# Motor-driven variable vacuum capacitor for RF matching networks

**Who needs it and why**
- Makers of plasma etch and deposition tools. Their 13.56 MHz matching networks must retune as the plasma load changes.
- The product is a variable vacuum capacitor with its motor drive, supplied as one unit.

**Electrical targets**
- Capacitance adjustable from 30 pF or less to 450 pF or more
- Setting steps of 0.25 pF or finer
- 4 kV peak in use; every unit passes a 6 kV withstand test
- 80 A rms, continuous
- Both terminals are live. The motor is earthed, with at least 8 mm of air between live and earthed metal.

**Drive**
- End to end in 1.5 s
- Holds its setting with the motor unpowered
- 50,000 full strokes
- Uses the stepper that tool makers already stock: NEMA 23, 47.14 mm hole square, 38.1 mm pilot, 6.35 mm shaft, 0.5 N m holding torque, 56 mm tall with its encoder

**Fits into**
- First terminal: a flexible busbar with four M5 screws on a 51 mm circle
- Second terminal: an RF strap with two M5 bolts, 16 mm apart
- Earthed cabinet wall: four M5 bolts on a 70 mm square, around an opening made to suit
- Room: 95 x 95 x 260 mm, loose leads apart
- Mass: 2.1 kg at most

**Environment**
- Clean, dry cabinet air, 10 to 40 °C
- No cooling water or fan; heat may leave through both terminals

**Business**
- 3,000 a year
- Works cost of 400 euros or less, motor included

## Design

**What the numbers ask for**

Three demands pull against each other: 450 pF, 4 kV and a 260 mm height, of which the motor takes 56 mm. Capacitance wants large areas close together, and voltage wants them apart. The moving electrode must also travel without letting air in.

The simplest electrode is one cylinder sliding inside another. At 45 mm diameter and a 0.3 mm gap it gives about 4.1 pF per millimetre of overlap. For 450 pF that is 110 mm of overlap and the same again to withdraw, which doesn't fit with the motor. So I nest thin copper cups: nine fixed and nine moving, with 0.3 mm walls and 0.3 mm gaps. The 17 gaps have a mean diameter of 34.5 mm, so the slope is 0.00885 x π x 34.5 x 17 / 0.3 = 54 pF/mm. An overlap of 8.7 mm gives 473 pF before stray capacitance.

A 0.5 mm gap would be kinder to the voltage. But only 12 gaps then fit in the same radial room, at about 23 pF/mm, and 450 pF needs 19.6 mm of stroke. At equal strain the flexible seal grows from 54 to about 118 mm, and the unit passes 290 mm. I keep 0.3 mm. At the 6 kV test that is 20 kV/mm, which clean, conditioned copper in vacuum should hold. I set the factory test at 7.5 kV.

**Moving the cups through a vacuum wall**

A sliding seal would leak in time, so a metal bellows closes the moving end, with vacuum outside it and air inside. It is hydroformed from 0.1 mm stainless 316L, 45 mm outside and 30 mm inside, with 13 folds. I braze it in at mid stroke, so it works 4.5 mm either way from its 54 mm free length.

The bellows also carries the RF current, and steel is a poor conductor. At 13.56 MHz current in copper runs in a skin of about 18 µm, so I plate the steel with 36 µm of copper. I estimate a loss of 21 W at 100 A, thus 13 W at 80 A. The bearing support therefore has a copper core that stands 0.3 mm inside the folds. Across that air, over 45 mm of length, 13 W needs 30 K or more. The core also shields the screw and its grease.

Air presses on the bellows' mean diameter of 37.5 mm with 1,104 mm² x 0.101 N/mm² = 112 N, always toward full overlap. With an estimated fold stiffness of 6.5 N/mm, the pull is 83 N at full overlap and 141 N when withdrawn. It never reverses, so it takes up the thread's play.

An M8 x 0.75 lead screw draws the electrode up over 9 mm in 12 turns. The pitch is boxed in. At 200 steps a turn, 0.75 mm gives 0.20 pF a step, while 1.0 mm gives 0.27 and misses the target. A 0.5 mm pitch needs 18 turns, or 1.8 s at 600 rpm, and misses the time. With greased friction of 0.15 the torque is 141 N x 3.75 mm x 0.206 = 0.11 N m. The lead angle of 1.8° locks itself. The bellows keeps the screw from turning: even 0.5 N m puts only about 3.5 MPa of shear in its 30 mm neck, so I need no key.

**Keeping 0.3 mm all round**

An alumina pin, ground to 5.96 mm, stands in a copper socket on the fixed end. A phosphor bronze guide tube with a 6 mm bore slides on it and carries the moving cups. Alumina is needed because the pin bridges the two terminals. Wells in socket and guide leave at least 11.5 mm of it bare and catch wear dust. The thrust bearing under the nut floats in a seat 0.5 mm oversize, so the drive can't bend the pin.

**A live screw and an earthed motor**

The drive end of the body is itself a terminal, so the motor can't bolt straight to it. Beside the body, the 56.4 mm motor and the 60 mm body already make 116 mm against the 95 allowed. So the motor stands in line, on an insulating mount, and drives through an insulating coupling. The heights add up: body 98, terminal plate 3, standoffs 20, mount 52, motor plate 5, motor 56, in all 234 mm.

The coupling has two slit aluminium hubs, two 0.3 mm spring-steel discs and a PEEK insulator 12 mm tall. The discs flex for misalignment and have no backlash. The mount is PEI, since I expect copper surfaces up to 125 °C. Two windows in it let a key reach the clamp screws.

The motor plate is aluminium. Steel would add about 130 g, more than half of the mass I have left.

**Copper, ceramic and 400 euros**

The envelope is an alumina tube, 56 mm across and 31 mm tall, between a copper collar and a stepped copper can. Copper shrinks more than alumina after brazing, so only 1.5 mm copper rims meet the ceramic, and they can yield. Everything brazed in copper is oxygen-free.

The cost aim settles the processes. Eighteen cups a unit make 54,000 a year, so cups, collar and can are deep drawn, not turned from bar. That asks for rounded corners, with a radius of at least one wall on their tight side, and no undercuts. End plates, guide tube, screw, nut and shaft are turned. The mount and the coupling insulator are injection moulded; the mount needs two side slides, so its ribs run along them or lie on their parting plane. The terminal plate, the discs and the motor plate's blank are laser cut. Motor, thrust bearing, 698 ball bearing, O-ring and screws are bought.

Pumping each body through its own tube would tie up a station per unit. Instead a vacuum furnace empties and seals a whole batch.

**Order of assembly**

The fixed half and the moving half are each brazed at 800 °C on jigs that hold the cups true, then gauged to 0.025 mm. The bellows' seams are leak-tested while still in sight. Both halves, the ceramic, the can and two braze rings then go through a second run at 730 °C, so the first joints stay solid. The pin centres one half on the other.

After silver plating come the greased thrust bearing, nut, stop screw, shaft and sleeve, then conditioning and the 7.5 kV test. Terminal plate, mount with motor plate, coupling and motor follow. The driver finds zero by running gently onto the stop at full overlap, and counts steps from there.

**Check against the brief**

- 30 to 450 pF: 473 pF from overlap alone; I estimate 23 to 508 pF with strays. To be tested.
- Steps of 0.25 pF: met, 0.20 pF.
- 1.5 s end to end: 1.2 s at 600 rpm, which leaves 0.3 s for ramps. To be tested.
- Holds unpowered: met, as long as thread friction stays above about 0.03.
- 4 kV and the 6 kV test: to be tested on every unit. This is the tightest point. Play on the pin can put the moving rims 0.042 mm off centre near the top of the stroke, where the guide holds the least pin, and both halves' run-out adds 0.05 mm. The worst gap is then 0.21 mm, or 29 kV/mm at 6 kV and 36 kV/mm at the 7.5 kV factory test. Bodies brazed off centre will fail. How many is still open: a pilot batch must show the share, and if the cost can't carry it, the pin's play or the halves' run-out must shrink.
- 80 A: to be tested, with the bellows' middle folds as the hot spot.
- 8 mm of air: met. The coupling discs are 12 mm apart; the steel screw heads inside it are 9.2 mm apart with a closed web between them.
- 50,000 strokes: I estimate about 100,000 for the bellows. Wear of the nut's thread and of the dry guide, which adds to the play on the pin, has yet to be worked out. To be tested.
- Room: met, 82 x 82.5 x 234 mm without the leads, against 95 x 95 x 260 mm.
- Mass: met, 1.89 kg of the 2.1 kg allowed.
- Interfaces: met. The foot has four M5 holes on a 51 mm circle, the terminal plate two 5.5 mm holes 16 mm apart, and the motor plate four 5.5 mm holes on a 70 mm square, whose bolts also earth the motor. The plate's 38.15 mm bore and M4 holes on a 47.14 mm square take the stock NEMA 23. The busbar's screws may enter the foot by 6 mm at most, because the collar lies over their holes.
- Environment: no water or fan is used; the temperatures are to be tested with the 80 A run.
- 400 euros: not costed. Drawn copper, moulded insulators and batch sealing serve it, but parts, furnace time and rejects must be priced at 3,000 a year before release.

One more trade-off: the sealed body can't be repaired. The drive comes off for greasing, but a worn bellows means a new body.

design.py (build123d, millimetres) builds the pieces and their assembly, and ends with product, the parts list, where each made piece names the folder of its shop programs. Its other words: bodies: what moves as one, the first standing still; joins: how the copies of a body hold; joints: a tree, each at 0 in the pose drawn; stops: copies that meet at the end of a range; couples: gears, screws, belts and cables; springs: their two ends; order: each copy with the way it comes from, and how far; show: about six seconds of the product at work; along: threaded on before the wire is fixed; part_of: the larger machine; yearly: how many are made in a year; spec: the ratings, loads, sizes and flows of such a product; unit: two parts of one bought reducer or screw; harnesses: wires and cables with their ends, holds and runs, cut to length; fills: oil, gas, sand, potting or vacuum in a vessel, not drawn. Part 1 of 2:

FILE: design.py
"""Motor-driven variable vacuum capacitor: 25 to 500 pF in 12 turns, 4.5 kV peak, 100 A at 13.56 MHz."""
from math import cos, radians, sin, tan

from build123d import *


# Sizes that end in _Z are heights over the foot.
BRAZE_GAP, SLIP, EDGE, LEAD_IN = 0.06, 0.04, 0.3, 0.5
DRAFT, SLIDE_DRAFT = 1, 0.6

# Sealed body
BODY_D, BODY_H, WAIST_D, STEP_Z = 60, 98, 51, 85
CORNER_R, NECK_R = 3, 1.5
FOOT_T, FOOT_PCD = 5, 51  # four M5; screws go in 6 at most, for the collar lies over them
CERAMIC_D, CERAMIC_H, CERAMIC_Z = 56, 31, 17
WALL, CERAMIC_BORE = 1.5, 47
FOIL_D, FOIL_BORE, FOIL_T = CERAMIC_D - 2 * EDGE, CERAMIC_BORE + 2 * EDGE, 0.1  # braze rings on the ceramic's ends
RIM_DROP = 0.4  # the can ends short, so that the terminal plate seats on solid copper
MOUTH_D, MOUTH_Z = 57.8, 92  # the can's bored seat and its ledge
PAD_D, PAD_Z, SEAT_D, SEAT_Z = 45, 6, 35, 7.7  # seats of the collar and the fixed cups
END_D, END_CORNER = 56, 2  # under the ledge the end plate clears the drawn wall
END_TAP, END_DRILL = 8.1, 9.2  # blind, so that the vacuum holds
COLLAR_H, CAN_Z, END_Z = CERAMIC_Z - FOIL_T - PAD_Z, CERAMIC_Z + CERAMIC_H + FOIL_T, STEP_Z + WALL
CAN_H, END_T = BODY_H - RIM_DROP - CAN_Z, BODY_H - END_Z
LABEL_W, LABEL_H, LABEL_T = 40, 20, 0.1
LABEL_Z, LABEL_START = 56.5, -85

# Electrodes: 17 gaps give 54.5 pF a millimetre and 41 pF a turn
CUPS, CUP_GAP, OVERLAP = 9, 0.3, 8.7
CUP_D, CUP_H, CUP_T, CUP_R = 45, 13, 0.3, 1.2
CARRIER_D, CARRIER_T = 40, 3
CARRIER_Z = SEAT_Z + 2 * CUP_H - OVERLAP

# Guide
PIN_D, STEM_D, SOCKET_Z, SOCKET_H = 6, 16, 2.5, 11.5
STEM_FIT = STEM_D - 0.02  # it centres the cups
SOCKET_BORE = PIN_D + 0.02  # the pin's foot is 5.99 with its metallising and nickel
GUIDE_Z, GUIDE_L, GUIDE_HEAD_D = 20, 41, 19
GUIDE_HEAD_L = CARRIER_Z - CUPS * CUP_T - GUIDE_Z
WELL_D, SOCKET_WELL, GUIDE_WELL = 10, 1.5, 4  # they bare 11.5 of the pin, shield its ends and catch wear dust

# Lead screw M8 x 0.75
SCREW_D, PITCH, TURNS = 8, 0.75, 12
STROKE = PITCH * TURNS
SCREW_Z = GUIDE_Z + GUIDE_L
SCREW_L, TENON_L, COLLAR_D, COLLAR_T = 31.5, 6, 15, 2
RELIEF_D, RELIEF_L = 6.8, 3
STOP_TAP, STOP_DRILL, CENTRE_D = 9.2, 11, 4.8
OVERTRAVEL = 0.5  # without its nut the screw lands on the pin, while the cups still have their whole gap
PIN_L = SCREW_Z - TENON_L - OVERTRAVEL - SOCKET_Z

# Bellows
BELLOWS_D, BELLOWS_BORE, PLATING = 45, 30, 0.036
CUFF_D, CUFF_H = round(BELLOWS_BORE - 2 * PLATING - BRAZE_GAP, 2), 2  # spigots for its plated necks
BELLOWS_Z = CARRIER_Z + CARRIER_T
BELLOWS_L = END_Z - BELLOWS_Z

# Bearing support and thrust bearing
# The support's core takes the bellows' heat across 0.3 of air, and shields the screw and its grease from it.
# Its bore cools the guide tube, and in the furnace centres the drive end on it, and so on the pin.
CORE_D, CORE_BORE, CORE_Z = BELLOWS_BORE - 0.7, STEM_D + 0.1, BELLOWS_Z + CUFF_H + STROKE + 0.5
LEDGE_Z = SCREW_Z + COLLAR_T + STROKE
LEDGE_T, LEDGE_HOLE = 3, 11  # a grease needle passes beside the screw
SUPPORT_D, SUPPORT_TOP, VENT_D, VENT_Z = 22, 108, 2, 82
RIM_D, RIM_SEAT, RIM_T = 31.5, 32, 2
RECESS_D, RECESS_T = 37.5, 2
SUPPORT_L, LEDGE_H, RIM_H = SUPPORT_TOP - CORE_Z, LEDGE_Z - CORE_Z, BODY_H - RECESS_T - CORE_Z
CORE_L = END_Z - CUFF_H - CORE_Z
THRUST_D, THRUST_BORE, THRUST_H, RACE_T = 18, 10, 5.5, 1.5
THRUST_SEAT = THRUST_D + 0.5  # it floats, so that the nut can't bend the ceramic pin

# Adjusting nut, drive shaft and its bearing 698
NUT_Z = LEDGE_Z + LEDGE_T + THRUST_H
NUT_D, NUT_L, NUT_BORE = 16, 39, 10
NUT_STEP = SCREW_Z + SCREW_L - NUT_Z
SHAFT_Z = NUT_Z + NUT_L
SHAFT_D, SHAFT_L, SPIGOT_L = 6.35, 23, 7
FLATS, FLAT_X, FLAT_L, SET_SCREW_L = (0, 90), 4.5, 6, 4  # two M3 set screws bear on flats of the spigot
SHOULDER_D, SHOULDER_T, HUB_SEAT_D = 11.5, 1.5, 7.8
BEARING_D, BEARING_BORE, BEARING_H = 19, 8, 6
BEARING_Z = SHAFT_Z + SHOULDER_T
SPIGOT_D, JOURNAL_D, STUB_D = NUT_BORE - 0.02, BEARING_BORE + 0.005, SHAFT_D - 0.01

# Sleeve, terminal plate and standoffs
SLEEVE_D, SLEEVE_H, SLEEVE_R = 28, 31.5, 2.5
SLEEVE_HOLE, SLEEVE_SOCKET, SLEEVE_VENT = 16, 22, 15
SLEEVE_FOOT_D, SLEEVE_FOOT_T = 37, 1.9
O_RING_BORE, O_RING_CORD, O_RING_ROOM = 33, 1.5, 1.15  # the terminal plate presses the foot down by it
SLEEVE_LIP = BEARING_Z + BEARING_H + 0.5 - BODY_H  # clear of the bearing
TERMINAL_W, TERMINAL_T, TERMINAL_CORNER = 62, 3, 3.5
TERMINAL_HOLE = 32
TERMINAL_SCREWS = 48, 6, 30  # circle, number and first angle
TAB_X, TAB_W, TAB_HOLE_X, TAB_HOLE_Y = 41.5, 31, 35.5, 8
POST_AF, POST_H, POST_SQUARE = 8, 20, 46
POST_TAP, POST_DRILL = 8.2, 10
POST_Z = BODY_H + TERMINAL_T

# Insulating mount
MOUNT_Z = POST_Z + POST_H
MOUNT_H, TUBE_D, TUBE_BORE = 52, 44.5, 40
FLANGE_D, FLANGE_FLATS, FLANGE_T, TOP_PCD = 74, 64, 4.3, 62
WASHER_SEAT_T, WASHER_SEAT_W = 3.8, 11
RIB_T, RIB_X, RIB_Y = 2, 28, 13
TEE_Y, TEE_W = 29, 9.5
WINDOW_W, WINDOW_H, WINDOW_SILL = 20, 32, 13
LUG_R = 7  # round the lower bolts
# The floor centres the mount on the sleeve, and the spigot centres the motor plate on the mount
FLOOR_T, PILOT_D, PILOT_H, PILOT_DEPTH, PILOT_PLAY = 3, 44, 2, 2.5, 0.12

# Insulating double-disc coupling
HUB_Z, HUB_H, HUB_EAVES = 132, 11, 7.7
HUB_NOSE, HUB_BACK, EAR_R = 12.5, 9.5, 13
HUB_W, HUB_FILLET, EAR_D, EAR_TAP, DRIVER_ROOM = 14, 3.5, 7, 7, 7
SLIT, CLAMP_X, CLAMP_H, CLAMP_SEAT = 1, -7, 4.3, 5
DISC_D, DISC_BORE, DISC_T = 33, 19, 0.3
SPACER_D, SPACER_H, SPACER_PAD = 35, 12, 1
SPACER_WALL, SPACER_WEB, BOSS_D = 1.6, 2, 6.5
SPACER_Z = HUB_Z + HUB_H + DISC_T + SPACER_H / 2

# Motor plate and NEMA 23 motor
PLATE_Z = MOUNT_Z + MOUNT_H
PLATE_W, PLATE_T, PLATE_CORNER, PLATE_SQUARE = 82, 5, 2, 70
MOTOR_Z = PLATE_Z + PLATE_T
MOTOR_W, MOTOR_SQUARE, MOTOR_PILOT, MOTOR_SHAFT_L = 56.4, 47.14, 38.1, 20.6
MOTOR_FLANGE, MOTOR_FACE = 6, 37
FRONT_CAP, STATOR, REAR_CAP = 12.5, 17.5, 10
PLATE_BORE = MOTOR_PILOT + 0.05
MOTOR_TOP = MOTOR_Z + FRONT_CAP + STATOR + REAR_CAP
COVER_OUT, COVER_W, COVER_H, COVER_ROOF = 12.2, 22, 16.6, 1.4
COVER_Z = MOTOR_TOP - COVER_ROOF - COVER_H
PLUG_X, PLUG_H, HEADER_OUT = (MOTOR_W + COVER_OUT) / 2, 3.5, 2.5
PLUG_Z = COVER_Z - HEADER_OUT - PLUG_H
HEADER = 7.8, 18.7, 7
ENCODER_W, ENCODER_H, DOME_D, DOME_H = 19.5, 12, 14, 4
LID_T, LID_SQUARE, SIGNAL_H = 2.4, 16, 5
HANK_X, HANK_Z, HANK_R, HANK_PITCH = 42, 181, 10.5, 3.7
COIL_X, COIL_Y, COIL_Z, COIL_R = -3, 35, 198, 14  # the encoder's lead
ANCHOR_W, ANCHOR_H, ANCHOR_T, ANCHOR_REACH = 7, 3.6, 1.2, 5
TIE_X, TIE_Y, TIE_Z = 36, 14, MOTOR_Z + ANCHOR_H + 2
# Cable tie anchors by x, y and turn: the first is for the network's cable; the others hold the two leads
ANCHORS = (-15, -37, 0), (TIE_X, TIE_Y + ANCHOR_REACH, 180), (COIL_X - ANCHOR_REACH, COIL_Y, -90)

# Fasteners
CLEAR = {2.5: 2.7, 3: 3.4, 4: 4.5, 5: 5.5}
WASHER = {4: (4.3, 9, 0.8), 5: (5.3, 10, 1)}
SPRING_WASHER = {4: (4.1, 7.6, 0.9), 5: (5.1, 9.2, 1.2)}
SINK_D = 9

UP = (Align.CENTER, Align.CENTER, Align.MIN)
CUT = Mode.SUBTRACT


def rod(d, low, high, mode=Mode.ADD):
    """A round along z, at each current location of the part being built."""
    with Locations((0, 0, low)):
        Cylinder(d / 2, high - low, align=UP, mode=mode)


def bore(d, low, high):
    rod(d, low, high, CUT)


def rims(part, *circles):
    """The round edges with the given (diameter, height)."""
    return [e for e in part.edges().filter_by(GeomType.CIRCLE) for d, z in circles
            if abs(2 * e.radius - d) < 1e-3 and abs(e.arc_center.Z - z) < 1e-3]


def radial(angle, height):
    """A place on the axis whose z points outward."""
    return Pos(0, 0, height) * Rot(0, 0, angle) * Rot(0, 90, 0)


def square(side):
    return [(x * side / 2, y * side / 2) for x, y in ((-1, -1), (1, -1), (1, 1), (-1, 1))]


def bolt_circle(d, count, start=0):
    return [(d / 2 * cos(radians(a)), d / 2 * sin(radians(a))) for a in range(start, 360, 360 // count)]


def ring(inside, outside, height):
    with BuildPart() as p:
        rod(outside, 0, height)
        bore(inside, 0, height)
    return p.part


def drawn_cup(d, height, wall, corner, hole):
    with BuildPart() as p:
        rod(d, 0, height)
        bore(d - 2 * wall, wall, height)
        fillet(rims(p, (d - 2 * wall, wall)), corner - wall)
        fillet(rims(p, (d, 0)), corner)
        bore(hole, 0, wall)
    return p.part


def cup_size(n, moving):
    """Diameter and height of a set's nth cup from the outside; the rims of a set lie level."""
    return CUP_D - 2 * (CUP_T + CUP_GAP) * (2 * (n - 1) + moving), CUP_H - (n - 1) * CUP_T


def make_fixed_cup(n):
    return drawn_cup(*cup_size(n, False), CUP_T, CUP_R, STEM_D)


def make_moving_cup(n):
    return drawn_cup(*cup_size(n, True), CUP_T, CUP_R, STEM_D)


def make_fixed_end_plate():
    with BuildPart() as p:
        rod(BODY_D, 0, FOOT_T)
        chamfer(p.edges().filter_by(GeomType.CIRCLE), EDGE)
        rod(PAD_D, FOOT_T, PAD_Z)
        rod(SEAT_D - BRAZE_GAP, PAD_Z, SEAT_Z)
        bore(STEM_D, SOCKET_Z, SEAT_Z)
        with Locations(*bolt_circle(FOOT_PCD, 4)):
            bore(5, 0, FOOT_T)
    return p.part


def make_collar():
    return drawn_cup(WAIST_D, COLLAR_H, WALL, CORNER_R, SEAT_D)


def make_ceramic_tube():
    with BuildPart() as p:
        rod(CERAMIC_D, 0, CERAMIC_H)
        bore(CERAMIC_BORE, 0, CERAMIC_H)
        chamfer(p.edges().filter_by(GeomType.CIRCLE), EDGE)
    return p.part


def can_shell():
    step = STEP_Z - CAN_Z
    with BuildPart() as p:
        with BuildSketch(Plane.XZ):
            with BuildLine():
                for inset in (0, WALL):
                    waist = Line((WAIST_D / 2 - inset, 0), (WAIST_D / 2 - inset, step - NECK_R))
                    neck = JernArc(waist @ 1, (0, 1), NECK_R + inset, -90)
                    shoulder = JernArc(neck @ 1, (1, 0), CORNER_R - inset, 90)
                    Line(shoulder @ 1, (BODY_D / 2 - inset, CAN_H))
                Line((WAIST_D / 2, 0), (WAIST_D / 2 - WALL, 0))
                Line((BODY_D / 2, CAN_H), (BODY_D / 2 - WALL, CAN_H))
            make_face()
        revolve(axis=Axis.Z)
    return p.part


def make_can():
    with BuildPart() as p:
        add(can_shell())
        bore(MOUTH_D, MOUTH_Z - CAN_Z, CAN_H)
    return p.part


def make_drive_end_plate():
    with BuildPart() as p:
        rod(END_D, 0, END_T)
        chamfer(rims(p, (END_D, 0)), END_CORNER)
        rod(MOUTH_D - BRAZE_GAP, MOUTH_Z - END_Z, END_T)
        bore(CUFF_D + SLIP, 0, END_T)
        bore(RIM_SEAT, END_T - RECESS_T - RIM_T, END_T)
        bore(RECESS_D, END_T - RECESS_T, END_T)
        with Locations(*bolt_circle(*TERMINAL_SCREWS)):
            bore(4, END_T - END_TAP, END_T)
            bore(3.3, END_T - END_DRILL, END_T)
    return p.part


def make_pin_socket():
    with BuildPart() as p:
        rod(STEM_FIT, 0, SOCKET_H)
        fillet(rims(p, (STEM_FIT, SOCKET_H)), CUP_R)
        bore(SOCKET_BORE, 0, SOCKET_H)
        bore(WELL_D, SOCKET_H - SOCKET_WELL, SOCKET_H)
    return p.part


def make_centre_pin():
    with BuildPart() as p:
        rod(PIN_D - SLIP, 0, PIN_L)
        chamfer(p.edges().filter_by(GeomType.CIRCLE), EDGE)
    return p.part


def make_support_plate():
    with BuildPart() as p:
        rod(CARRIER_D, 0, CARRIER_T)
        chamfer(p.edges().filter_by(GeomType.CIRCLE), EDGE)
        rod(CUFF_D, CARRIER_T, CARRIER_T + CUFF_H)
        chamfer(rims(p, (CUFF_D, CARRIER_T + CUFF_H)), LEAD_IN)
        bore(STEM_D, 0, CARRIER_T + CUFF_H)
    return p.part


def make_guide_tube():
    with BuildPart() as p:
        rod(GUIDE_HEAD_D, 0, GUIDE_HEAD_L)
        rod(STEM_FIT, GUIDE_HEAD_L, GUIDE_L)
        fillet(rims(p, (GUIDE_HEAD_D, 0)), CUP_R)
        bore(PIN_D, 0, GUIDE_L)
        bore(WELL_D, 0, GUIDE_WELL)
        bore(SCREW_D, GUIDE_L - TENON_L, GUIDE_L)
    return p.part


def make_bellows():
    return ring(BELLOWS_BORE, BELLOWS_D, BELLOWS_L)  # the room that its folds fill


def make_lead_screw():
    with BuildPart() as p:
        rod(SCREW_D - BRAZE_GAP, -TENON_L, 0)
        rod(COLLAR_D, 0, COLLAR_T)
        rod(RELIEF_D, COLLAR_T, COLLAR_T + RELIEF_L)
        rod(SCREW_D, COLLAR_T + RELIEF_L, SCREW_L)
        chamfer(rims(p, (SCREW_D, SCREW_L)), LEAD_IN)
        bore(4, SCREW_L - STOP_TAP, SCREW_L)
        with Locations((0, 0, SCREW_L)):
            CounterSinkHole(3.3 / 2, CENTRE_D / 2, STOP_DRILL, 90)
    return p.part


def make_bearing_support():
    with BuildPart() as p:
        rod(CORE_D, 0, CORE_L)
        with Locations((0, 0, CORE_L - LEAD_IN)):
            Cone(CORE_D / 2, CUFF_D / 2, LEAD_IN, align=UP)
        rod(CUFF_D, CORE_L, RIM_H)
        rod(RIM_D, RIM_H - RIM_T, RIM_H)
        rod(SUPPORT_D - SLIP, RIM_H, SUPPORT_L)
        bore(CORE_BORE, 0, LEDGE_H)
        bore(LEDGE_HOLE, 0, SUPPORT_L)
        bore(THRUST_SEAT, LEDGE_H + LEDGE_T, SUPPORT_L)
        chamfer(rims(p, (CORE_D, 0), (CORE_BORE, 0), (SUPPORT_D - SLIP, SUPPORT_L)), LEAD_IN)
        with Locations(radial(90, VENT_Z - CORE_Z)):
            bore(VENT_D, 0, CORE_D)
    return p.part


def make_adjusting_nut():
    with BuildPart() as p:
        rod(THRUST_BORE - SLIP, -RACE_T, 0)
        rod(NUT_D, 0, NUT_L)
        bore(SCREW_D, -RACE_T, NUT_STEP)
        bore(NUT_BORE, NUT_STEP, NUT_L)
        with Locations(*[radial(angle, NUT_L - SPIGOT_L / 2) for angle in FLATS]):
            bore(3, 0, NUT_D)
    return p.part


def make_drive_shaft():
    journal, seat = SHOULDER_T + BEARING_H, HUB_Z - SHAFT_Z
    with BuildPart() as p:
        rod(SPIGOT_D, -SPIGOT_L, 0)
        rod(SHOULDER_D, 0, SHOULDER_T)
        rod(JOURNAL_D, SHOULDER_T, journal)
        with Locations((0, 0, journal)):
            Cone(JOURNAL_D / 2, HUB_SEAT_D / 2, LEAD_IN, align=UP)
        rod(HUB_SEAT_D, journal, seat)
        rod(STUB_D, seat, SHAFT_L)
        chamfer(rims(p, (SPIGOT_D, -SPIGOT_L), (STUB_D, SHAFT_L)), EDGE)
        with Locations(*[radial(angle, FLAT_L / 2 - SPIGOT_L) * Pos(0, 0, FLAT_X) for angle in FLATS]):
            Box(FLAT_L, SPIGOT_D, 1, align=UP, mode=CUT)
    return p.part


def make_sleeve():
    with BuildPart() as p:
        rod(SLEEVE_D, -RECESS_T, SLEEVE_H)
        fillet(rims(p, (SLEEVE_D, SLEEVE_H)), SLEEVE_R)
        rod(SLEEVE_FOOT_D, -RECESS_T, -O_RING_ROOM)
        rod(O_RING_BORE, -RECESS_T, SLEEVE_FOOT_T - RECESS_T)
        bore(SUPPORT_D, -RECESS_T, SLEEVE_SOCKET)
        bore(BEARING_D, 0, SLEEVE_LIP)
        chamfer(rims(p, (BEARING_D, SLEEVE_SOCKET)), LEAD_IN)
        bore(SLEEVE_HOLE, 0, SLEEVE_H)
        with Locations(radial(90, SLEEVE_VENT)):
            bore(VENT_D, 0, SLEEVE_D)
    return p.part


def terminal_blank():
    half, c = TERMINAL_W / 2, TERMINAL_CORNER
    front = [(-half, c - half), (c - half, -half), (TAB_X - half + TAB_W / 2, -half), (TAB_X, -TAB_W / 2)]
    with BuildSketch() as s:
        Polygon(*front, *[(x, -y) for x, y in reversed(front)], align=None)
        fillet(s.vertices(), 1)
        Circle(TERMINAL_HOLE / 2, mode=CUT)
        with Locations((TAB_HOLE_X, TAB_HOLE_Y), (TAB_HOLE_X, -TAB_HOLE_Y)):  # M5 bolts of the RF strap
            Circle(CLEAR[5] / 2, mode=CUT)
    return s.sketch


def make_terminal_plate():
    with BuildPart() as p:
        extrude(terminal_blank(), TERMINAL_T)
        with Locations(*[(x, y, TERMINAL_T) for x, y in bolt_circle(*TERMINAL_SCREWS)],
                       *[Pos(x, y) * Rot(180, 0, 0) for x, y in square(POST_SQUARE)]):
            CounterSinkHole(CLEAR[4] / 2, SINK_D / 2, TERMINAL_T, 90)
    return p.part


def make_standoff():
    with BuildPart() as p:
        with BuildSketch():
            RegularPolygon(POST_AF / 2, 6, major_radius=False)
        extrude(amount=POST_H)
        bore(3.3, 0, POST_H)
        bore(4, 0, POST_TAP)
        bore(4.2, POST_H - POST_DRILL, POST_H)
        bore(5, POST_H - POST_TAP, POST_H)
    return p.part


def mount_section():
    """The tube with its four ribs and two tees; all thin out toward the side slides."""
    thin = tan(radians(SLIDE_DRAFT))
    with BuildSketch() as s:
        for y, reach in ((RIB_Y, RIB_X), (TEE_Y - RIB_T / 2, TEE_W / 2)):
            tip = RIB_T / 2 - reach * thin
            with Locations((0, y), (0, -y)):
                Polygon((0, RIB_T / 2), (-reach, tip), (-reach, -tip), (0, -RIB_T / 2), (reach, -tip), (reach, tip), align=None)
        Rectangle(RIB_T, 2 * TEE_Y - RIB_T)
        Circle(TUBE_D / 2)
        fillet([v for v in s.vertices() if abs(Vector(v).length - TUBE_D / 2) < 1e-3 and abs(v.Y) > 1], 0.6)
    return s.sketch


def mount_core():
    depth = MOUNT_H + PILOT_H - FLOOR_T
    with BuildPart() as p:
        with Locations((0, 0, FLOOR_T)):
            Cone(TUBE_BORE / 2 - depth * tan(radians(DRAFT)), TUBE_BORE / 2, depth, align=UP)
        fillet(p.edges().group_by(Axis.Z)[0], 1)
    return p.part


def make_mount():
    half, fall = FLANGE_D / 2, FLANGE_D / 2 * tan(radians(SLIDE_DRAFT))
    with BuildPart() as p:
        for z, way in ((FLANGE_T, -1), (MOUNT_H - FLANGE_T, 1)):
            with BuildSketch(Plane((0, 0, z), x_dir=(1, 0, 0), z_dir=(0, 0, way))):
                Circle(half)
                Rectangle(2 * FLANGE_D, FLANGE_FLATS, mode=Mode.INTERSECT)
                if way < 0:
                    with Locations(*square(POST_SQUARE)):
                        Circle(LUG_R)
            extrude(amount=FLANGE_T, taper=DRAFT)
        with BuildSketch(Plane.XZ):  # draft of the flanges' inner faces
            low, high = FLANGE_T, MOUNT_H - FLANGE_T
            Polygon((0, low), (half, low - fall), (half, high + fall), (0, high), (-half, high + fall), (-half, low - fall), align=None)
        extrude(amount=half, both=True, mode=CUT)
        for z, bolts in ((WASHER_SEAT_T, square(POST_SQUARE)), (MOUNT_H - WASHER_SEAT_T - 1, bolt_circle(TOP_PCD, 6))):
            with BuildSketch(Plane.XY.offset(z)):  # flat washer seats, open toward the slides
                with Locations(*[(x + (half if x > 0 else -half) / 2, y) for x, y in bolts]):
                    SlotCenterToCenter(half, WASHER_SEAT_W)
            extrude(amount=1, mode=CUT)
        extrude(mount_section(), MOUNT_H)
        fillet(p.edges(Select.NEW), 0.5)
        rod(PILOT_D - PILOT_PLAY, MOUNT_H, MOUNT_H + PILOT_H)
        chamfer(p.edges().group_by(Axis.Z)[-1], EDGE)
        add(mount_core(), mode=CUT)
        bore(SLEEVE_D + PILOT_PLAY, 0, FLOOR_T)
        for way in (1, -1):  # windows for the key of the clamp screws
            with BuildSketch(Plane((way * RIB_Y, 0, WINDOW_SILL + WINDOW_H / 2), x_dir=(0, 1, 0), z_dir=(way, 0, 0))):
                RectangleRounded(WINDOW_W, WINDOW_H, 2)
            extrude(amount=TUBE_D / 2, taper=-DRAFT, mode=CUT)
        for z, way, bolts, d in ((FLANGE_T, -1, square(POST_SQUARE), 5), (MOUNT_H - FLANGE_T, 1, bolt_circle(TOP_PCD, 6), 4)):
            with BuildSketch(Plane.XY.offset(z)):
                with Locations(*bolts):
                    Circle(CLEAR[d] / 2)
            extrude(amount=way * FLANGE_T, taper=-DRAFT, mode=CUT)
    return p.part


def hub_outline():
    with BuildSketch() as s:
        with Locations(((HUB_BACK - HUB_NOSE) / 2, 0)):
            RectangleRounded(HUB_NOSE + HUB_BACK, HUB_W, 1.5)
        SlotCenterToCenter(2 * EAR_R, EAR_D, rotation=90)
        fillet([v for v in s.vertices() if abs(abs(v.X) - EAR_D / 2) + abs(abs(v.Y) - HUB_W / 2) < 1e-3], HUB_FILLET)
        with Locations((-EAR_R - 0.5, 0)):  # lets a driver reach the insulator's screw
            Circle(DRIVER_ROOM / 2, mode=CUT)
    return s.sketch


def make_hub():
    with BuildPart() as p:
        extrude(hub_outline(), HUB_H)
        with BuildSketch(Plane.XZ):  # both sides slope away from the disc
            for side, reach in ((-1, HUB_NOSE), (1, HUB_BACK)):
                Polygon(*[(side * EAR_D / 2, HUB_H), (side * reach, HUB_EAVES), (side * reach, HUB_H)][::side], align=None)
        extrude(amount=EAR_R, both=True, mode=CUT)
        bore(SHAFT_D, 0, HUB_H)
        chamfer(rims(p, (SHAFT_D, 0)), EDGE)
        Box(HUB_NOSE, SLIT, HUB_H, align=(Align.MAX, Align.CENTER, Align.MIN), mode=CUT)
        with Locations((0, EAR_R), (0, -EAR_R)):
            bore(2.05, 0, HUB_H)
            bore(2.5, HUB_H - EAR_TAP, HUB_H)
        with Locations(Pos(CLAMP_X, 0) * radial(-90, CLAMP_H)):
            bore(3, -EAR_R, 0)
            bore(CLEAR[3], 0, EAR_R)
            bore(6, CLAMP_SEAT, EAR_R)
    return p.part


def make_disc():
    with BuildPart() as p:
        add(ring(DISC_BORE, DISC_D, DISC_T))
        with Locations(*bolt_circle(2 * EAR_R, 4)):
            bore(CLEAR[2.5], 0, DISC_T)
    return p.part


def make_coupling_insulator(hole=2.5):
    with BuildPart() as p:
        with BuildSketch():
            Circle(SPACER_D / 2)
        extrude(amount=SPACER_H / 2 - SPACER_PAD, taper=DRAFT)
        with BuildSketch(Plane.XY.offset(SPACER_WEB / 2)):  # the closed web parts the live shaft from the motor's
            Circle(SPACER_D / 2 - SPACER_WALL)
        extrude(amount=SPACER_H / 2, taper=-DRAFT, mode=CUT)
        fillet(p.edges().group_by(Axis.Z)[1], 0.6)
        with BuildSketch():
            with Locations((EAR_R, 0), (-EAR_R, 0)):
                Circle(BOSS_D / 2)
        extrude(amount=SPACER_H / 2, taper=DRAFT)
        with Locations((EAR_R, 0), (-EAR_R, 0)):
            bore(hole, 0, SPACER_H / 2)  # M2.5 for screws of PEEK: steel tips would spark here
        mirror(about=Plane.XY)
    return p.part


def make_motor_plate():
    with BuildPart() as p:
        Box(PLATE_W, PLATE_W, PLATE_T, align=UP)
        chamfer(p.edges().filter_by(Axis.Z), PLATE_CORNER)
        bore(PILOT_D, 0, PILOT_DEPTH)
        bore(PLATE_BORE, 0, PLATE_T)  # NEMA 23 pilot and hole square
        for d, places in ((4, square(MOTOR_SQUARE)), (4, bolt_circle(TOP_PCD, 6)), (CLEAR[5], square(PLATE_SQUARE)),
                          (2, [place[:2] for place in ANCHORS])):
            with Locations(*places):
                bore(d, 0, PLATE_T)
    return p.part


def make_label():
    with BuildPart() as p:
        with BuildSketch(Plane.XZ):
            with Locations((WAIST_D / 2, 0)):
                Rectangle(LABEL_T, LABEL_H, align=Align.MIN)
        revolve(axis=Axis.Z, revolution_arc=LABEL_W / radians((WAIST_D + LABEL_T) / 2))
    return p.part


# Bought parts

def motor_slice(height):
    with BuildPart() as p:
        with BuildSketch() as s:
            Rectangle(MOTOR_W, MOTOR_FACE)
            Rectangle(MOTOR_FACE, MOTOR_W)
            fillet(s.vertices().sort_by_distance((0, 0, 0))[4:], 2.5)
            fillet(s.vertices().sort_by_distance((0, 0, 0))[:4], 5)
        extrude(amount=height)
    return p.part


def make_motor_front_cap():
    with BuildPart() as p:
        with BuildSketch():
            RectangleRounded(MOTOR_W, MOTOR_W, 4)
        extrude(amount=MOTOR_FLANGE)
        add(motor_slice(FRONT_CAP))
        rod(MOTOR_PILOT, -1.6, 0)
        bore(SHAFT_D + SLIP, -1.6, FRONT_CAP - 2)
        with Locations(*square(MOTOR_SQUARE)):
            bore(CLEAR[4], 0, MOTOR_FLANGE)
    return p.part


def make_motor_rear_cap():
    with BuildPart() as p:
        add(motor_slice(REAR_CAP))
        chamfer(p.edges().group_by(Axis.Z)[-1], 0.5)
        with Locations((0, 0, REAR_CAP)):
            Box(MOTOR_W / 2 + COVER_OUT, COVER_W, COVER_ROOF, align=(Align.MIN, Align.CENTER, Align.MAX))
    return p.part


def make_motor_shaft():
    with BuildPart() as p:
        rod(SHAFT_D, -MOTOR_SHAFT_L, FRONT_CAP - 2)
        chamfer(rims(p, (SHAFT_D, -MOTOR_SHAFT_L)), LEAD_IN)
    return p.part


def make_motor_socket():
    with BuildPart() as p:
        Box(COVER_OUT, COVER_W, COVER_H, align=UP)
        fillet(p.edges().filter_by(Axis.Z).group_by(Axis.X)[-1], 0.8)
        with Locations((0, 0, -HEADER_OUT)):
            Box(*HEADER, align=UP, mode=CUT)
    return p.part


def make_motor_header():
    with BuildPart() as p:
        Box(*HEADER, align=UP)
        with Locations((0, 0, -PLUG_H)):
            add(make_plug(), mode=CUT)
    return p.part


def make_plug():
    with BuildPart() as p:
        Box(6.4, 17.3, PLUG_H + 5, align=UP)  # JST XA, six ways
        with BuildSketch(Plane.XZ):  # latch
            Polygon((3.2, PLUG_H + 2), (3.7, PLUG_H + 2), (3.2, PLUG_H + 4), align=None)
        extrude(amount=2, both=True)
    return p.part


def make_encoder():
    with BuildPart() as p:
        with BuildSketch():
            RectangleRounded(ENCODER_W, ENCODER_W, 1.5)
        extrude(amount=ENCODER_H)
        with BuildSketch(Plane.XY.offset(ENCODER_H - LID_T)):  # seam of the lid
            Rectangle(ENCODER_W, ENCODER_W)
            RectangleRounded(ENCODER_W - 0.5, ENCODER_W - 0.5, 1.2, mode=CUT)
        extrude(amount=0.3, mode=CUT)
        rod(DOME_D, ENCODER_H, ENCODER_H + DOME_H)
        with Locations(*square(LID_SQUARE)):
            bore(1.6, ENCODER_H - 6, ENCODER_H)
        with Locations((0, ENCODER_W / 2, SIGNAL_H)):  # socket JST GH, five ways
            Box(8, 6, 4.5, mode=CUT)
    return p.part


def make_hex_bolt(d, length, flats, head):
    with BuildPart() as p:
        rod(flats * 1.16, 0, head)
        chamfer(p.edges().filter_by(GeomType.CIRCLE), 0.55)
        with BuildSketch():
            RegularPolygon(flats / 2, 6, major_radius=False)
        extrude(amount=head, mode=Mode.INTERSECT)
        rod(d, -length, 0)
    return p.part


def make_pan_screw(d, length, across, head):
    with BuildPart() as p:
        rod(across, 0, head)
        fillet(rims(p, (across, head)), 0.55 * head)
        rod(d, -length, 0)
        with Locations(Pos(0, 0, head), Pos(0, 0, head) * Rot(0, 0, 90)):
            Box(d, d / 4, head, mode=CUT)
    return p.part


def make_socket_screw(d, length, across, head, key, crown=0.2):
    """Cap, button and set screws; a negative head is countersunk."""
    with BuildPart() as p:
        rod(d, -length, 0)
        if head > 0:
            rod(across, 0, head)
            fillet(rims(p, (across, head)), crown)
        if head < 0:
            with Locations((0, 0, head)):
                Cone(d / 2, across / 2, -head, align=UP)
        with BuildSketch(Plane.XY.offset(max(head, 0))):
            RegularPolygon(key / 2, 6, major_radius=False)
        extrude(amount=-0.4 * d, mode=CUT)
    return p.part


def make_spring_washer(d):
    with BuildPart() as p:
        add(ring(*SPRING_WASHER[d]))
        Box(d, 0.4, d, align=(Align.MIN, Align.CENTER, Align.MIN), mode=CUT)
    return p.part


def make_tie_anchor():
    with BuildPart() as p:
        with BuildSketch():
            with Locations((0, 2)):
                RectangleRounded(ANCHOR_W, 2 * ANCHOR_REACH, 0.5)
        extrude(amount=ANCHOR_H)
        with Locations((0, 0, ANCHOR_T)):
            Box(ANCHOR_W, 6, ANCHOR_H, align=UP, mode=CUT)
        with Locations((0, ANCHOR_REACH)):  # tunnel for a tie 2.5 wide
            Box(ANCHOR_W, 2.6, ANCHOR_H - ANCHOR_T, align=UP, mode=CUT)
        bore(2.2, 0, ANCHOR_T)
    return p.part

if __name__ == "__main__":
    flip = Rot(180, 0, 0)
    standoff, hub, disc = make_standoff(), make_hub(), make_disc()
    bolt, washer5, spring5 = make_hex_bolt(5, 12, 8, 3.5), ring(*WASHER[5]), make_spring_washer(5)
    motor_screw, washer4, spring4 = make_pan_screw(4, 12, 8, 3.1), ring(*WASHER[4]), make_spring_washer(4)
    sunk_screw, plate_bolt = make_socket_screw(4, 10, 8.96, -2.48, 2.5), make_hex_bolt(4, 10, 7, 2.8)
    clamp_screw, ear_screw = make_socket_screw(3, 12, 5.5, 3, 2.5), make_socket_screw(2.5, 6, 4.7, 1.4, 1.5, 1.1)
    boss_screw, lid_screw = make_pan_screw(2.5, 6, 5, 2.1), make_pan_screw(1.6, 5, 3.2, 1.3)
    set_screw = make_socket_screw(3, SET_SCREW_L, 3, 0, 1.5)
    anchors = [Pos(x, y, MOTOR_Z) * Rot(0, 0, turn) for x, y, turn in ANCHORS]
    seats = [Pos(x, y, MOUNT_Z + WASHER_SEAT_T) for x, y in square(POST_SQUARE)]
    top_seats = [Pos(x, y, PLATE_Z - WASHER_SEAT_T) * flip for x, y in bolt_circle(TOP_PCD, 6)]
    corners = [Pos(x, y, MOTOR_Z + MOTOR_FLANGE) for x, y in square(MOTOR_SQUARE)]
    halves = [Pos(0, 0, HUB_Z), Pos(0, 0, 2 * SPACER_Z - HUB_Z) * Rot(0, 180, 0)]
    assembly = Compound(children=[
        Pos(0, 0, 0) * make_fixed_end_plate(),  # Fixed end plate-1
        Pos(0, 0, PAD_Z) * make_collar(),  # Collar-1
        Pos(0, 0, CERAMIC_Z) * make_ceramic_tube(),  # Ceramic tube-1
        *[Pos(0, 0, z - FOIL_T) * ring(FOIL_BORE, FOIL_D, FOIL_T) for z in (CERAMIC_Z, CAN_Z)],  # Braze ring
        Pos(0, 0, CAN_Z) * make_can(),  # Can-1
        Pos(0, 0, END_Z) * make_drive_end_plate(),  # Drive end plate-1
        Pos(0, 0, SOCKET_Z) * make_pin_socket(),  # Pin socket-1
        Pos(0, 0, SOCKET_Z) * make_centre_pin(),  # Centre pin-1
        Pos(0, 0, SEAT_Z) * make_fixed_cup(1),  # Fixed cup 1-1
        Pos(0, 0, SEAT_Z + CUP_T) * make_fixed_cup(2),  # Fixed cup 2-1
        Pos(0, 0, SEAT_Z + 2 * CUP_T) * make_fixed_cup(3),  # Fixed cup 3-1
        Pos(0, 0, SEAT_Z + 3 * CUP_T) * make_fixed_cup(4),  # Fixed cup 4-1
        Pos(0, 0, SEAT_Z + 4 * CUP_T) * make_fixed_cup(5),  # Fixed cup 5-1
        Pos(0, 0, SEAT_Z + 5 * CUP_T) * make_fixed_cup(6),  # Fixed cup 6-1
        Pos(0, 0, SEAT_Z + 6 * CUP_T) * make_fixed_cup(7),  # Fixed cup 7-1
        Pos(0, 0, SEAT_Z + 7 * CUP_T) * make_fixed_cup(8),  # Fixed cup 8-1
        Pos(0, 0, SEAT_Z + 8 * CUP_T) * make_fixed_cup(9),  # Fixed cup 9-1
        Pos(0, 0, CARRIER_Z) * flip * make_moving_cup(1),  # Moving cup 1-1
        Pos(0, 0, CARRIER_Z - CUP_T) * flip * make_moving_cup(2),  # Moving cup 2-1
        Pos(0, 0, CARRIER_Z - 2 * CUP_T) * flip * make_moving_cup(3),  # Moving cup 3-1
        Pos(0, 0, CARRIER_Z - 3 * CUP_T) * flip * make_moving_cup(4),  # Moving cup 4-1
        Pos(0, 0, CARRIER_Z - 4 * CUP_T) * flip * make_moving_cup(5),  # Moving cup 5-1
        Pos(0, 0, CARRIER_Z - 5 * CUP_T) * flip * make_moving_cup(6),  # Moving cup 6-1
        Pos(0, 0, CARRIER_Z - 6 * CUP_T) * flip * make_moving_cup(7),  # Moving cup 7-1
        Pos(0, 0, CARRIER_Z - 7 * CUP_T) * flip * make_moving_cup(8),  # Moving cup 8-1
        Pos(0, 0, CARRIER_Z - 8 * CUP_T) * flip * make_moving_cup(9),  # Moving cup 9-1
        Pos(0, 0, CARRIER_Z) * make_support_plate(),  # Support plate-1
        Pos(0, 0, GUIDE_Z) * make_guide_tube(),  # Guide tube-1
        Pos(0, 0, BELLOWS_Z) * make_bellows(),  # Bellows-1
        Pos(0, 0, SCREW_Z) * make_lead_screw(),  # Lead screw-1
        Pos(0, 0, SCREW_Z + SCREW_L) * make_pan_screw(4, 8, 9.4, 2.5),  # Stop screw-1
        Pos(0, 0, CORE_Z) * make_bearing_support(),  # Bearing support-1
        Pos(0, 0, LEDGE_Z + LEDGE_T) * ring(THRUST_BORE + 0.2, THRUST_D, THRUST_H - RACE_T),  # Thrust bearing-1
        Pos(0, 0, NUT_Z - RACE_T) * ring(THRUST_BORE, THRUST_D - 0.2, RACE_T),  # Thrust race-1
        Pos(0, 0, NUT_Z) * make_adjusting_nut(),  # Adjusting nut-1
        Pos(0, 0, SHAFT_Z) * make_drive_shaft(),  # Drive shaft-1
        *[radial(a, SHAFT_Z - SPIGOT_L / 2) * Pos(0, 0, FLAT_X + SET_SCREW_L) * set_screw for a in FLATS],  # Set screw
        Pos(0, 0, BEARING_Z) * ring(BEARING_BORE, SHOULDER_D, BEARING_H),  # Bearing inner ring-1
        Pos(0, 0, BEARING_Z) * ring(12, BEARING_D, BEARING_H),  # Bearing outer ring-1
        Pos(0, 0, BODY_H) * make_sleeve(),  # Sleeve-1
        Pos(0, 0, BODY_H - O_RING_ROOM / 2) * Torus((O_RING_BORE + O_RING_CORD) / 2, O_RING_CORD / 2),  # O-ring-1
        Pos(0, 0, BODY_H) * make_terminal_plate(),  # Terminal plate-1
        *[Pos(x, y, POST_Z) * sunk_screw for x, y in bolt_circle(*TERMINAL_SCREWS)],  # Terminal screw
        *[Pos(x, y, POST_Z) * Rot(0, 0, 30) * standoff for x, y in square(POST_SQUARE)],  # Standoff
        *[Pos(x, y, BODY_H) * flip * sunk_screw for x, y in square(POST_SQUARE)],  # Standoff screw
        Pos(0, 0, MOUNT_Z) * make_mount(),  # Mount-1
        *[at * washer5 for at in seats],  # Mount washer
        *[at * Pos(0, 0, WASHER[5][2]) * spring5 for at in seats],  # Mount spring washer
        *[at * Pos(0, 0, WASHER[5][2] + SPRING_WASHER[5][2]) * bolt for at in seats],  # Mount bolt
        *[at * washer4 for at in top_seats],  # Plate washer
        *[at * Pos(0, 0, WASHER[4][2]) * spring4 for at in top_seats],  # Plate spring washer
        *[at * Pos(0, 0, WASHER[4][2] + SPRING_WASHER[4][2]) * plate_bolt for at in top_seats],  # Plate bolt
        *[at * hub for at in halves],  # Hub
        *[at * Pos(CLAMP_X, -CLAMP_SEAT) * radial(-90, CLAMP_H) * clamp_screw for at in halves],  # Clamp screw
        *[at * Pos(0, 0, HUB_H) * disc for at in halves],  # Disc
        *[at * Pos(0, y, HUB_H + DISC_T) * ear_screw for at in halves for y in (-EAR_R, EAR_R)],  # Hub screw
        *[at * Pos(x, 0, HUB_H) * flip * boss_screw for at in halves for x in (-EAR_R, EAR_R)],  # Insulator screw
        Pos(0, 0, SPACER_Z) * make_coupling_insulator(),  # Coupling insulator-1
        Pos(0, 0, PLATE_Z) * make_motor_plate(),  # Motor plate-1
        Pos(0, 0, MOTOR_Z) * make_motor_front_cap(),  # Motor front cap-1
        Pos(0, 0, MOTOR_Z + FRONT_CAP) * motor_slice(STATOR),  # Motor stator-1
        Pos(0, 0, MOTOR_TOP - REAR_CAP) * make_motor_rear_cap(),  # Motor rear cap-1
        Pos(0, 0, MOTOR_Z) * make_motor_shaft(),  # Motor shaft-1
        Pos(PLUG_X, 0, COVER_Z) * make_motor_socket(),  # Motor socket-1
        Pos(PLUG_X, 0, PLUG_Z + PLUG_H) * make_motor_header(),  # Motor header-1
        Pos(0, 0, MOTOR_TOP) * make_encoder(),  # Encoder-1
        *[Pos(x, y, MOTOR_TOP + ENCODER_H) * lid_screw for x, y in square(LID_SQUARE)],  # Encoder screw
        *[at * washer4 for at in corners],  # Motor washer
        *[at * Pos(0, 0, WASHER[4][2]) * spring4 for at in corners],  # Motor spring washer
        *[at * Pos(0, 0, WASHER[4][2] + SPRING_WASHER[4][2]) * motor_screw for at in corners],  # Motor screw
        *[at * make_tie_anchor() for at in anchors],  # Tie anchor
        *[at * Pos(0, 0, ANCHOR_T) * make_pan_screw(2, 6, 4, 1.6) for at in anchors],  # Anchor screw
        Pos(PLUG_X, 0, PLUG_Z) * make_plug(),  # Plug-1
        Pos(0, 0, LABEL_Z) * Rot(0, 0, LABEL_START) * make_label(),  # Label-1
    ])


def made(name, material, finish, **more):
    return {name: {"folder": name.lower().replace(" ", "_"), "material": material, "finish": finish, **more}}


def copies(name, last, first=1):
    return [f"{name}-{k}" for k in range(first, last + 1)]


def put(*names, way=(0, 0, 1), travel=60):
    return {"put": list(names), "from": list(way), "travel": travel}


def bolted(name, places, lift):
    """Washers and bolts come in sideways between the mount's flanges."""
    return [{"put": [f"{name} {part}-{k}"], "path": [[0, 0, lift], [x, y, 0]]}
            for k, (x, y) in enumerate(places, 1) for part in ("washer", "spring washer", "bolt")]


def wires(size, amps, *cores):
    return [[net, f"unit.{pin}", f"driver.{k}", f"{size} {colour}", amps] for k, (net, pin, colour) in enumerate(cores, 1)]


def thread(male, start, end, d=SCREW_D, pitch=PITCH, places=((0, 0),)):
    return [{"male": male, "d": d, "pitch": pitch, "from": [x, y, start], "to": [x, y, end]} for x, y in places]


COPPER, SILVER, BELOW = "copper OFHC", "silver", (0, 0, -1)
MOTOR = "stepper motor NEMA 23, 2 A, 8 W, 0.5 N m, with encoder"
THRUST = "thrust ball bearing F10-18M, 10 x 18 x 5.5"
FIXED = [f"Fixed cup {n}-1" for n in range(1, CUPS + 1)]
MOVING = [f"Moving cup {n}-1" for n in range(1, CUPS + 1)]
BRAZED = [["Fixed end plate-1", "Collar-1", "Ceramic tube-1", "Can-1", "Drive end plate-1", "Bearing support-1"],
          ["Centre pin-1", "Pin socket-1", "Fixed end plate-1", *FIXED],
          ["Lead screw-1", "Guide tube-1", "Support plate-1", *MOVING, "Guide tube-1"],
          ["Drive end plate-1", "Bellows-1", "Bearing support-1"],
          ["Collar-1", "Braze ring-1", "Ceramic tube-1", "Braze ring-2", "Can-1"]]
TERMINAL = copies("Terminal screw", TERMINAL_SCREWS[1])

HANK = [[HANK_X + HANK_PITCH * a / 360, HANK_R * sin(radians(a)), HANK_Z - HANK_R * cos(radians(a))] for a in range(150, 811, 30)]
COIL = [[COIL_X - COIL_R * sin(radians(a)), COIL_Y + HANK_PITCH * a / 360, COIL_Z - COIL_R * cos(radians(a))] for a in range(30, 631, 30)]

product = {
    "name": "Motor-driven variable vacuum capacitor",
    "yearly": 3000,
    "part_of": "RF matching network",
    "pieces": {
        **made("Fixed end plate", COPPER, SILVER),
        **made("Collar", COPPER, SILVER),
        **made("Ceramic tube", "ceramic Al2O3", "white ceramic"),
        **made("Can", COPPER, SILVER),
        **made("Drive end plate", COPPER, SILVER),
        **made("Pin socket", COPPER, "copper"),
        **made("Centre pin", "ceramic Al2O3", "white ceramic"),
        **{name: piece for cup in FIXED + MOVING for name, piece in made(cup[:-2], COPPER, "copper").items()},
        **made("Support plate", COPPER, "copper"),
        **made("Guide tube", "phosphor bronze", "bronze"),
        **made("Bellows", "stainless steel 316L", "copper"),
        **made("Lead screw", "stainless steel 304", "stainless steel", threads=thread(True, COLLAR_T + RELIEF_L, SCREW_L)),
        **made("Bearing support", COPPER, SILVER),
        **made("Adjusting nut", "bronze CuSn12", "bronze", threads=thread(False, -RACE_T, NUT_STEP)),
        **made("Drive shaft", "stainless steel 303", "stainless steel"),
        **made("Sleeve", "aluminium 6061-T6", "#141414 anodised"),
        **made("Terminal plate", "copper ETP", "copper"),
        **made("Standoff", "brass C360", "nickel"),
        **made("Mount", "PEI", "#d6a000 clear plastic"),
        **made("Hub", "aluminium 6061-T6", "aluminium"),
        **made("Disc", "stainless spring steel 301", "stainless steel"),
        **made("Coupling insulator", "PEEK", "#8d8468 plastic"),
        **made("Motor plate", "aluminium 6061-T6", "aluminium"),
        **made("Label", "polyester film", "#d5d7e2 plastic"),
        "Motor front cap": {"bought": MOTOR, "finish": "aluminium", "grams": 80},
        "Motor stator": {"bought": MOTOR, "finish": "black paint", "grams": 300},
        "Motor rear cap": {"bought": MOTOR, "finish": "aluminium", "grams": 60},
        "Motor shaft": {"bought": MOTOR, "finish": "steel", "grams": 8},
        "Motor socket": {"bought": MOTOR, "finish": "#2c2c31 plastic", "grams": 5},
        "Motor header": {"bought": MOTOR, "finish": "white plastic", "material": "PA6", "grams": 1},
        "Encoder": {"bought": MOTOR, "finish": "#38383f plastic", "grams": 8,
                    "threads": thread(False, ENCODER_H - 6, ENCODER_H, 1.6, 0.35, square(LID_SQUARE))},
        "Encoder screw": {"bought": "ISO7045 M1.6x5", "finish": "nickel"},  # they come fitted on the motor
        "Plug": {"bought": "JST XA 6 plug housing", "finish": "white plastic", "material": "PA6", "grams": 1},
        "Thrust bearing": {"bought": THRUST, "finish": "steel", "grams": 4},
        "Thrust race": {"bought": THRUST, "finish": "steel", "grams": 2},
        "Bearing inner ring": {"bought": "BEARING 698"},
        "Bearing outer ring": {"bought": "BEARING 698"},
        "Braze ring": {"bought": "braze preform washer, silver-copper-indium, 55.4 x 47.6 x 0.1",
                       "material": "fine silver", "finish": SILVER},  # BVAg-29
        "O-ring": {"bought": "ORING 33x1.5", "material": "rubber FKM"},
        "Tie anchor": {"bought": "screw-on cable tie anchor, 7 x 10", "material": "PA6", "finish": "#141414 plastic"},
        "Anchor screw": {"bought": "ISO7045 M2x6", "finish": "nickel"},
        "Set screw": {"bought": "ISO4026 M3x4"},
        "Stop screw": {"bought": "truss head screw JIS B 1111, M4 x 8", "finish": "steel", "threads": thread(True, 0, -8, 4, 0.7)},
        "Terminal screw": {"bought": "ISO10642 M4x10", "material": "stainless steel 304", "finish": "stainless steel"},
        "Standoff screw": {"bought": "ISO10642 M4x10", "finish": "nickel"},
        "Mount bolt": {"bought": "ISO4017 M5x12", "finish": "nickel"},
        "Mount washer": {"bought": "ISO7089 M5", "finish": "nickel"},
        "Mount spring washer": {"bought": "spring lock washer DIN 127 B5", "finish": "nickel", "grams": 0.4},
        "Plate bolt": {"bought": "ISO4017 M4x10", "finish": "nickel"},
        "Plate washer": {"bought": "ISO7089 M4", "finish": "nickel"},
        "Plate spring washer": {"bought": "spring lock washer DIN 127 B4", "finish": "nickel", "grams": 0.2},
        "Motor screw": {"bought": "ISO7045 M4x12", "finish": "nickel"},
        "Motor washer": {"bought": "ISO7089 M4", "finish": "nickel"},
        "Motor spring washer": {"bought": "spring lock washer DIN 127 B4", "finish": "nickel", "grams": 0.2},
        "Clamp screw": {"bought": "ISO4762 M3x12"},
        "Hub screw": {"bought": "ISO7380 M2.5x6"},
        "Insulator screw": {"bought": "PEEK pan head screw M2.5 x 6", "material": "PEEK", "finish": "#8d8468 plastic",
                            "threads": thread(True, 0, -6, 2.5, 0.45)},
    },
    "bodies": {
        "frame": [],
        "spindle": ["Motor shaft-1", *copies("Hub", 2), *copies("Disc", 2), *copies("Clamp screw", 2), *copies("Hub screw", 4),
                    *copies("Insulator screw", 4), "Coupling insulator-1", "Drive shaft-1", "Bearing inner ring-1",
                    *copies("Set screw", 2), "Adjusting nut-1", "Thrust race-1"],
        "electrode": ["Guide tube-1", "Support plate-1", *MOVING, "Lead screw-1", "Stop screw-1"],
    },
    "joins": [
        *[[a, b, "braze"] for chain in BRAZED for a, b in zip(chain, chain[1:])],
        # These screws hold by their threads, and the glue is only thread lock
        ["Stop screw-1", "Lead screw-1", "glue"],
        *[[screw, "Adjusting nut-1", "glue"] for screw in copies("Set screw", 2)],
        *[[screw, "Drive end plate-1", "glue"] for screw in TERMINAL],
        *[[f"Clamp screw-{k}", f"Hub-{k}", "glue"] for k in (1, 2)],
        *[[f"Hub screw-{k}", f"Hub-{(k + 1) // 2}", "glue"] for k in (1, 2, 3, 4)],
        *[[f"Standoff screw-{k}", f"Standoff-{k}", "glue"] for k in (1, 2, 3, 4)],
        *[[screw, "Coupling insulator-1", "glue"] for screw in copies("Insulator screw", 4)],  # epoxy in the thread
        ["Bearing inner ring-1", "Drive shaft-1", "press"],
        ["Hub-1", "Drive shaft-1", "clamp"],
        ["Hub-2", "Motor shaft-1", "clamp"],
        ["Plug-1", "Motor header-1", "snap"],
        ["Label-1", "Can-1", "glue"],
    ],
    "joints": [
        {"name": "tune", "type": "hinge", "on": "frame", "moves": "spindle", "at": [0, 0, BEARING_Z], "axis": [0, 0, -1],
         "range": [0, 360 * TURNS]},
        {"name": "withdraw", "type": "slide", "on": "frame", "moves": "electrode", "at": [0, 0, CARRIER_Z], "axis": [0, 0, 1],
         "range": [0, STROKE]},
    ],
    "couples": [{"follows": "withdraw", "drive": "tune", "ratio": PITCH / 360, "between": ["Lead screw-1", "Adjusting nut-1"]}],
    # The driver homes on the first stop at 30 rpm and half current (0.25 N m), so the whole 0.5 N m always frees it.
    # From there it counts steps, and meets neither stop.
    "stops": [{"joint": "withdraw", "at": 0, "between": ["Stop screw-1", "Adjusting nut-1"]},
              {"joint": "withdraw", "at": STROKE, "between": ["Lead screw-1", "Bearing support-1"]}],
    # The bellows is brazed to the support plate too: it seals, carries the current and keeps the lead screw from turning.
    # It works 4.5 either way from its free length; what returns the electrode is air pressure
    "springs": [{"copy": "Bellows-1", "from": ["electrode", [0, 0, BELLOWS_Z]], "to": ["frame", [0, 0, END_Z]]}],
    "fills": [{"in": "Can-1", "of": "vacuum", "litres": 0.03}, {"in": "Adjusting nut-1", "of": "PFPE grease", "litres": 0.0003}],
    "order": [
        # Each half is brazed at 800 C, on a jig that holds the cups' walls true to the pin or the guide's bore, and gauged to 0.025
        {"group": "fixed half", "steps": [
            {"put": ["Fixed end plate-1"]}, *[put(name) for name in ("Collar-1", "Pin socket-1", *FIXED, "Centre pin-1")]]},
        # The end plate lies on the bellows at its free length, propped by the jig; both seams are in sight, and are leak-tested
        {"group": "moving half", "steps": [
            {"put": ["Guide tube-1"]}, *[put(name) for name in (*MOVING[::-1], "Support plate-1", "Lead screw-1")],
            *[put(name, travel=80) for name in ("Bellows-1", "Drive end plate-1", "Bearing support-1")]]},
        # A second run at 730 C empties and seals the body: the pin centres the halves, and the electrode hangs at mid stroke
        {"group": "body", "steps": [
            {"put": ["@fixed half"]}, *[put(name) for name in ("Braze ring-1", "Ceramic tube-1", "Braze ring-2", "Can-1")],
            put("@moving half", travel=100)]},
        {"put": ["@body"]},
        put("Thrust bearing-1", "Thrust race-1"),  # packed with PFPE grease for 250 C, as are the core's bore, the thread and the step
        put("Adjusting nut-1"),  # screwed on until the lead screw stands clear of its step
        put("Stop screw-1"),  # tight on the lead screw's end at 1.5 N m, six times what a stall drags it with
        {"group": "shaft", "steps": [{"put": ["Drive shaft-1"]}, put("Bearing inner ring-1", "Bearing outer ring-1")]},
        put("@shaft"),
        put("Set screw-1", way=(1, 0, 0)),
        put("Set screw-2", way=(0, 1, 0)),
        put("Sleeve-1"),  # the gaps are now conditioned with current-limited high voltage, and tested at 7.5 kV
        put("O-ring-1"),
        {"group": "terminal", "steps": [
            {"put": ["Terminal plate-1"]}, put(*copies("Standoff", 4)), put(*copies("Standoff screw", 4), way=BELOW)]},
        put("@terminal"),
        put(*TERMINAL),  # 1 N m is half of what the annealed copper bears; stainless grows as copper does
        *[{"group": f"half {k}", "steps": [
            {"put": [f"Hub-{k}"]}, put(f"Clamp screw-{k}", way=(0, -1, 0)), put(f"Disc-{k}", way=(0, 0, side)),
            put(*copies("Hub screw", 2 * k, 2 * k - 1), way=(0, 0, side))]} for k, side in ((1, 1), (2, -1))],
        {"group": "coupling", "steps": [
            {"put": ["Coupling insulator-1"]}, put("@half 1", way=BELOW), put(*copies("Insulator screw", 2), way=BELOW),
            put("@half 2"), put(*copies("Insulator screw", 4, 3))]},
        {"group": "mount", "steps": [
            {"put": ["Mount-1"]}, put("Motor plate-1"), *bolted("Plate", bolt_circle(TOP_PCD, 6), -12),
            put(*copies("Tie anchor", 3)), put(*copies("Anchor screw", 3))]},
        put("@mount"),
        *bolted("Mount", square(POST_SQUARE), 14),
        put("@coupling"),  # down to the shaft's shoulder; once the motor is on, each clamp is turned to a window and tightened
        put("Motor front cap-1", "Motor stator-1", "Motor rear cap-1", "Motor shaft-1", "Motor socket-1", "Motor header-1", "Encoder-1"),
        put(*copies("Encoder screw", 4)),
        *[put(*copies(f"Motor {part}", 4)) for part in ("washer", "spring washer", "screw")],
        put("Plug-1", way=BELOW, travel=6),
        put("Label-1", way=(1, -1, 0)),
    ],
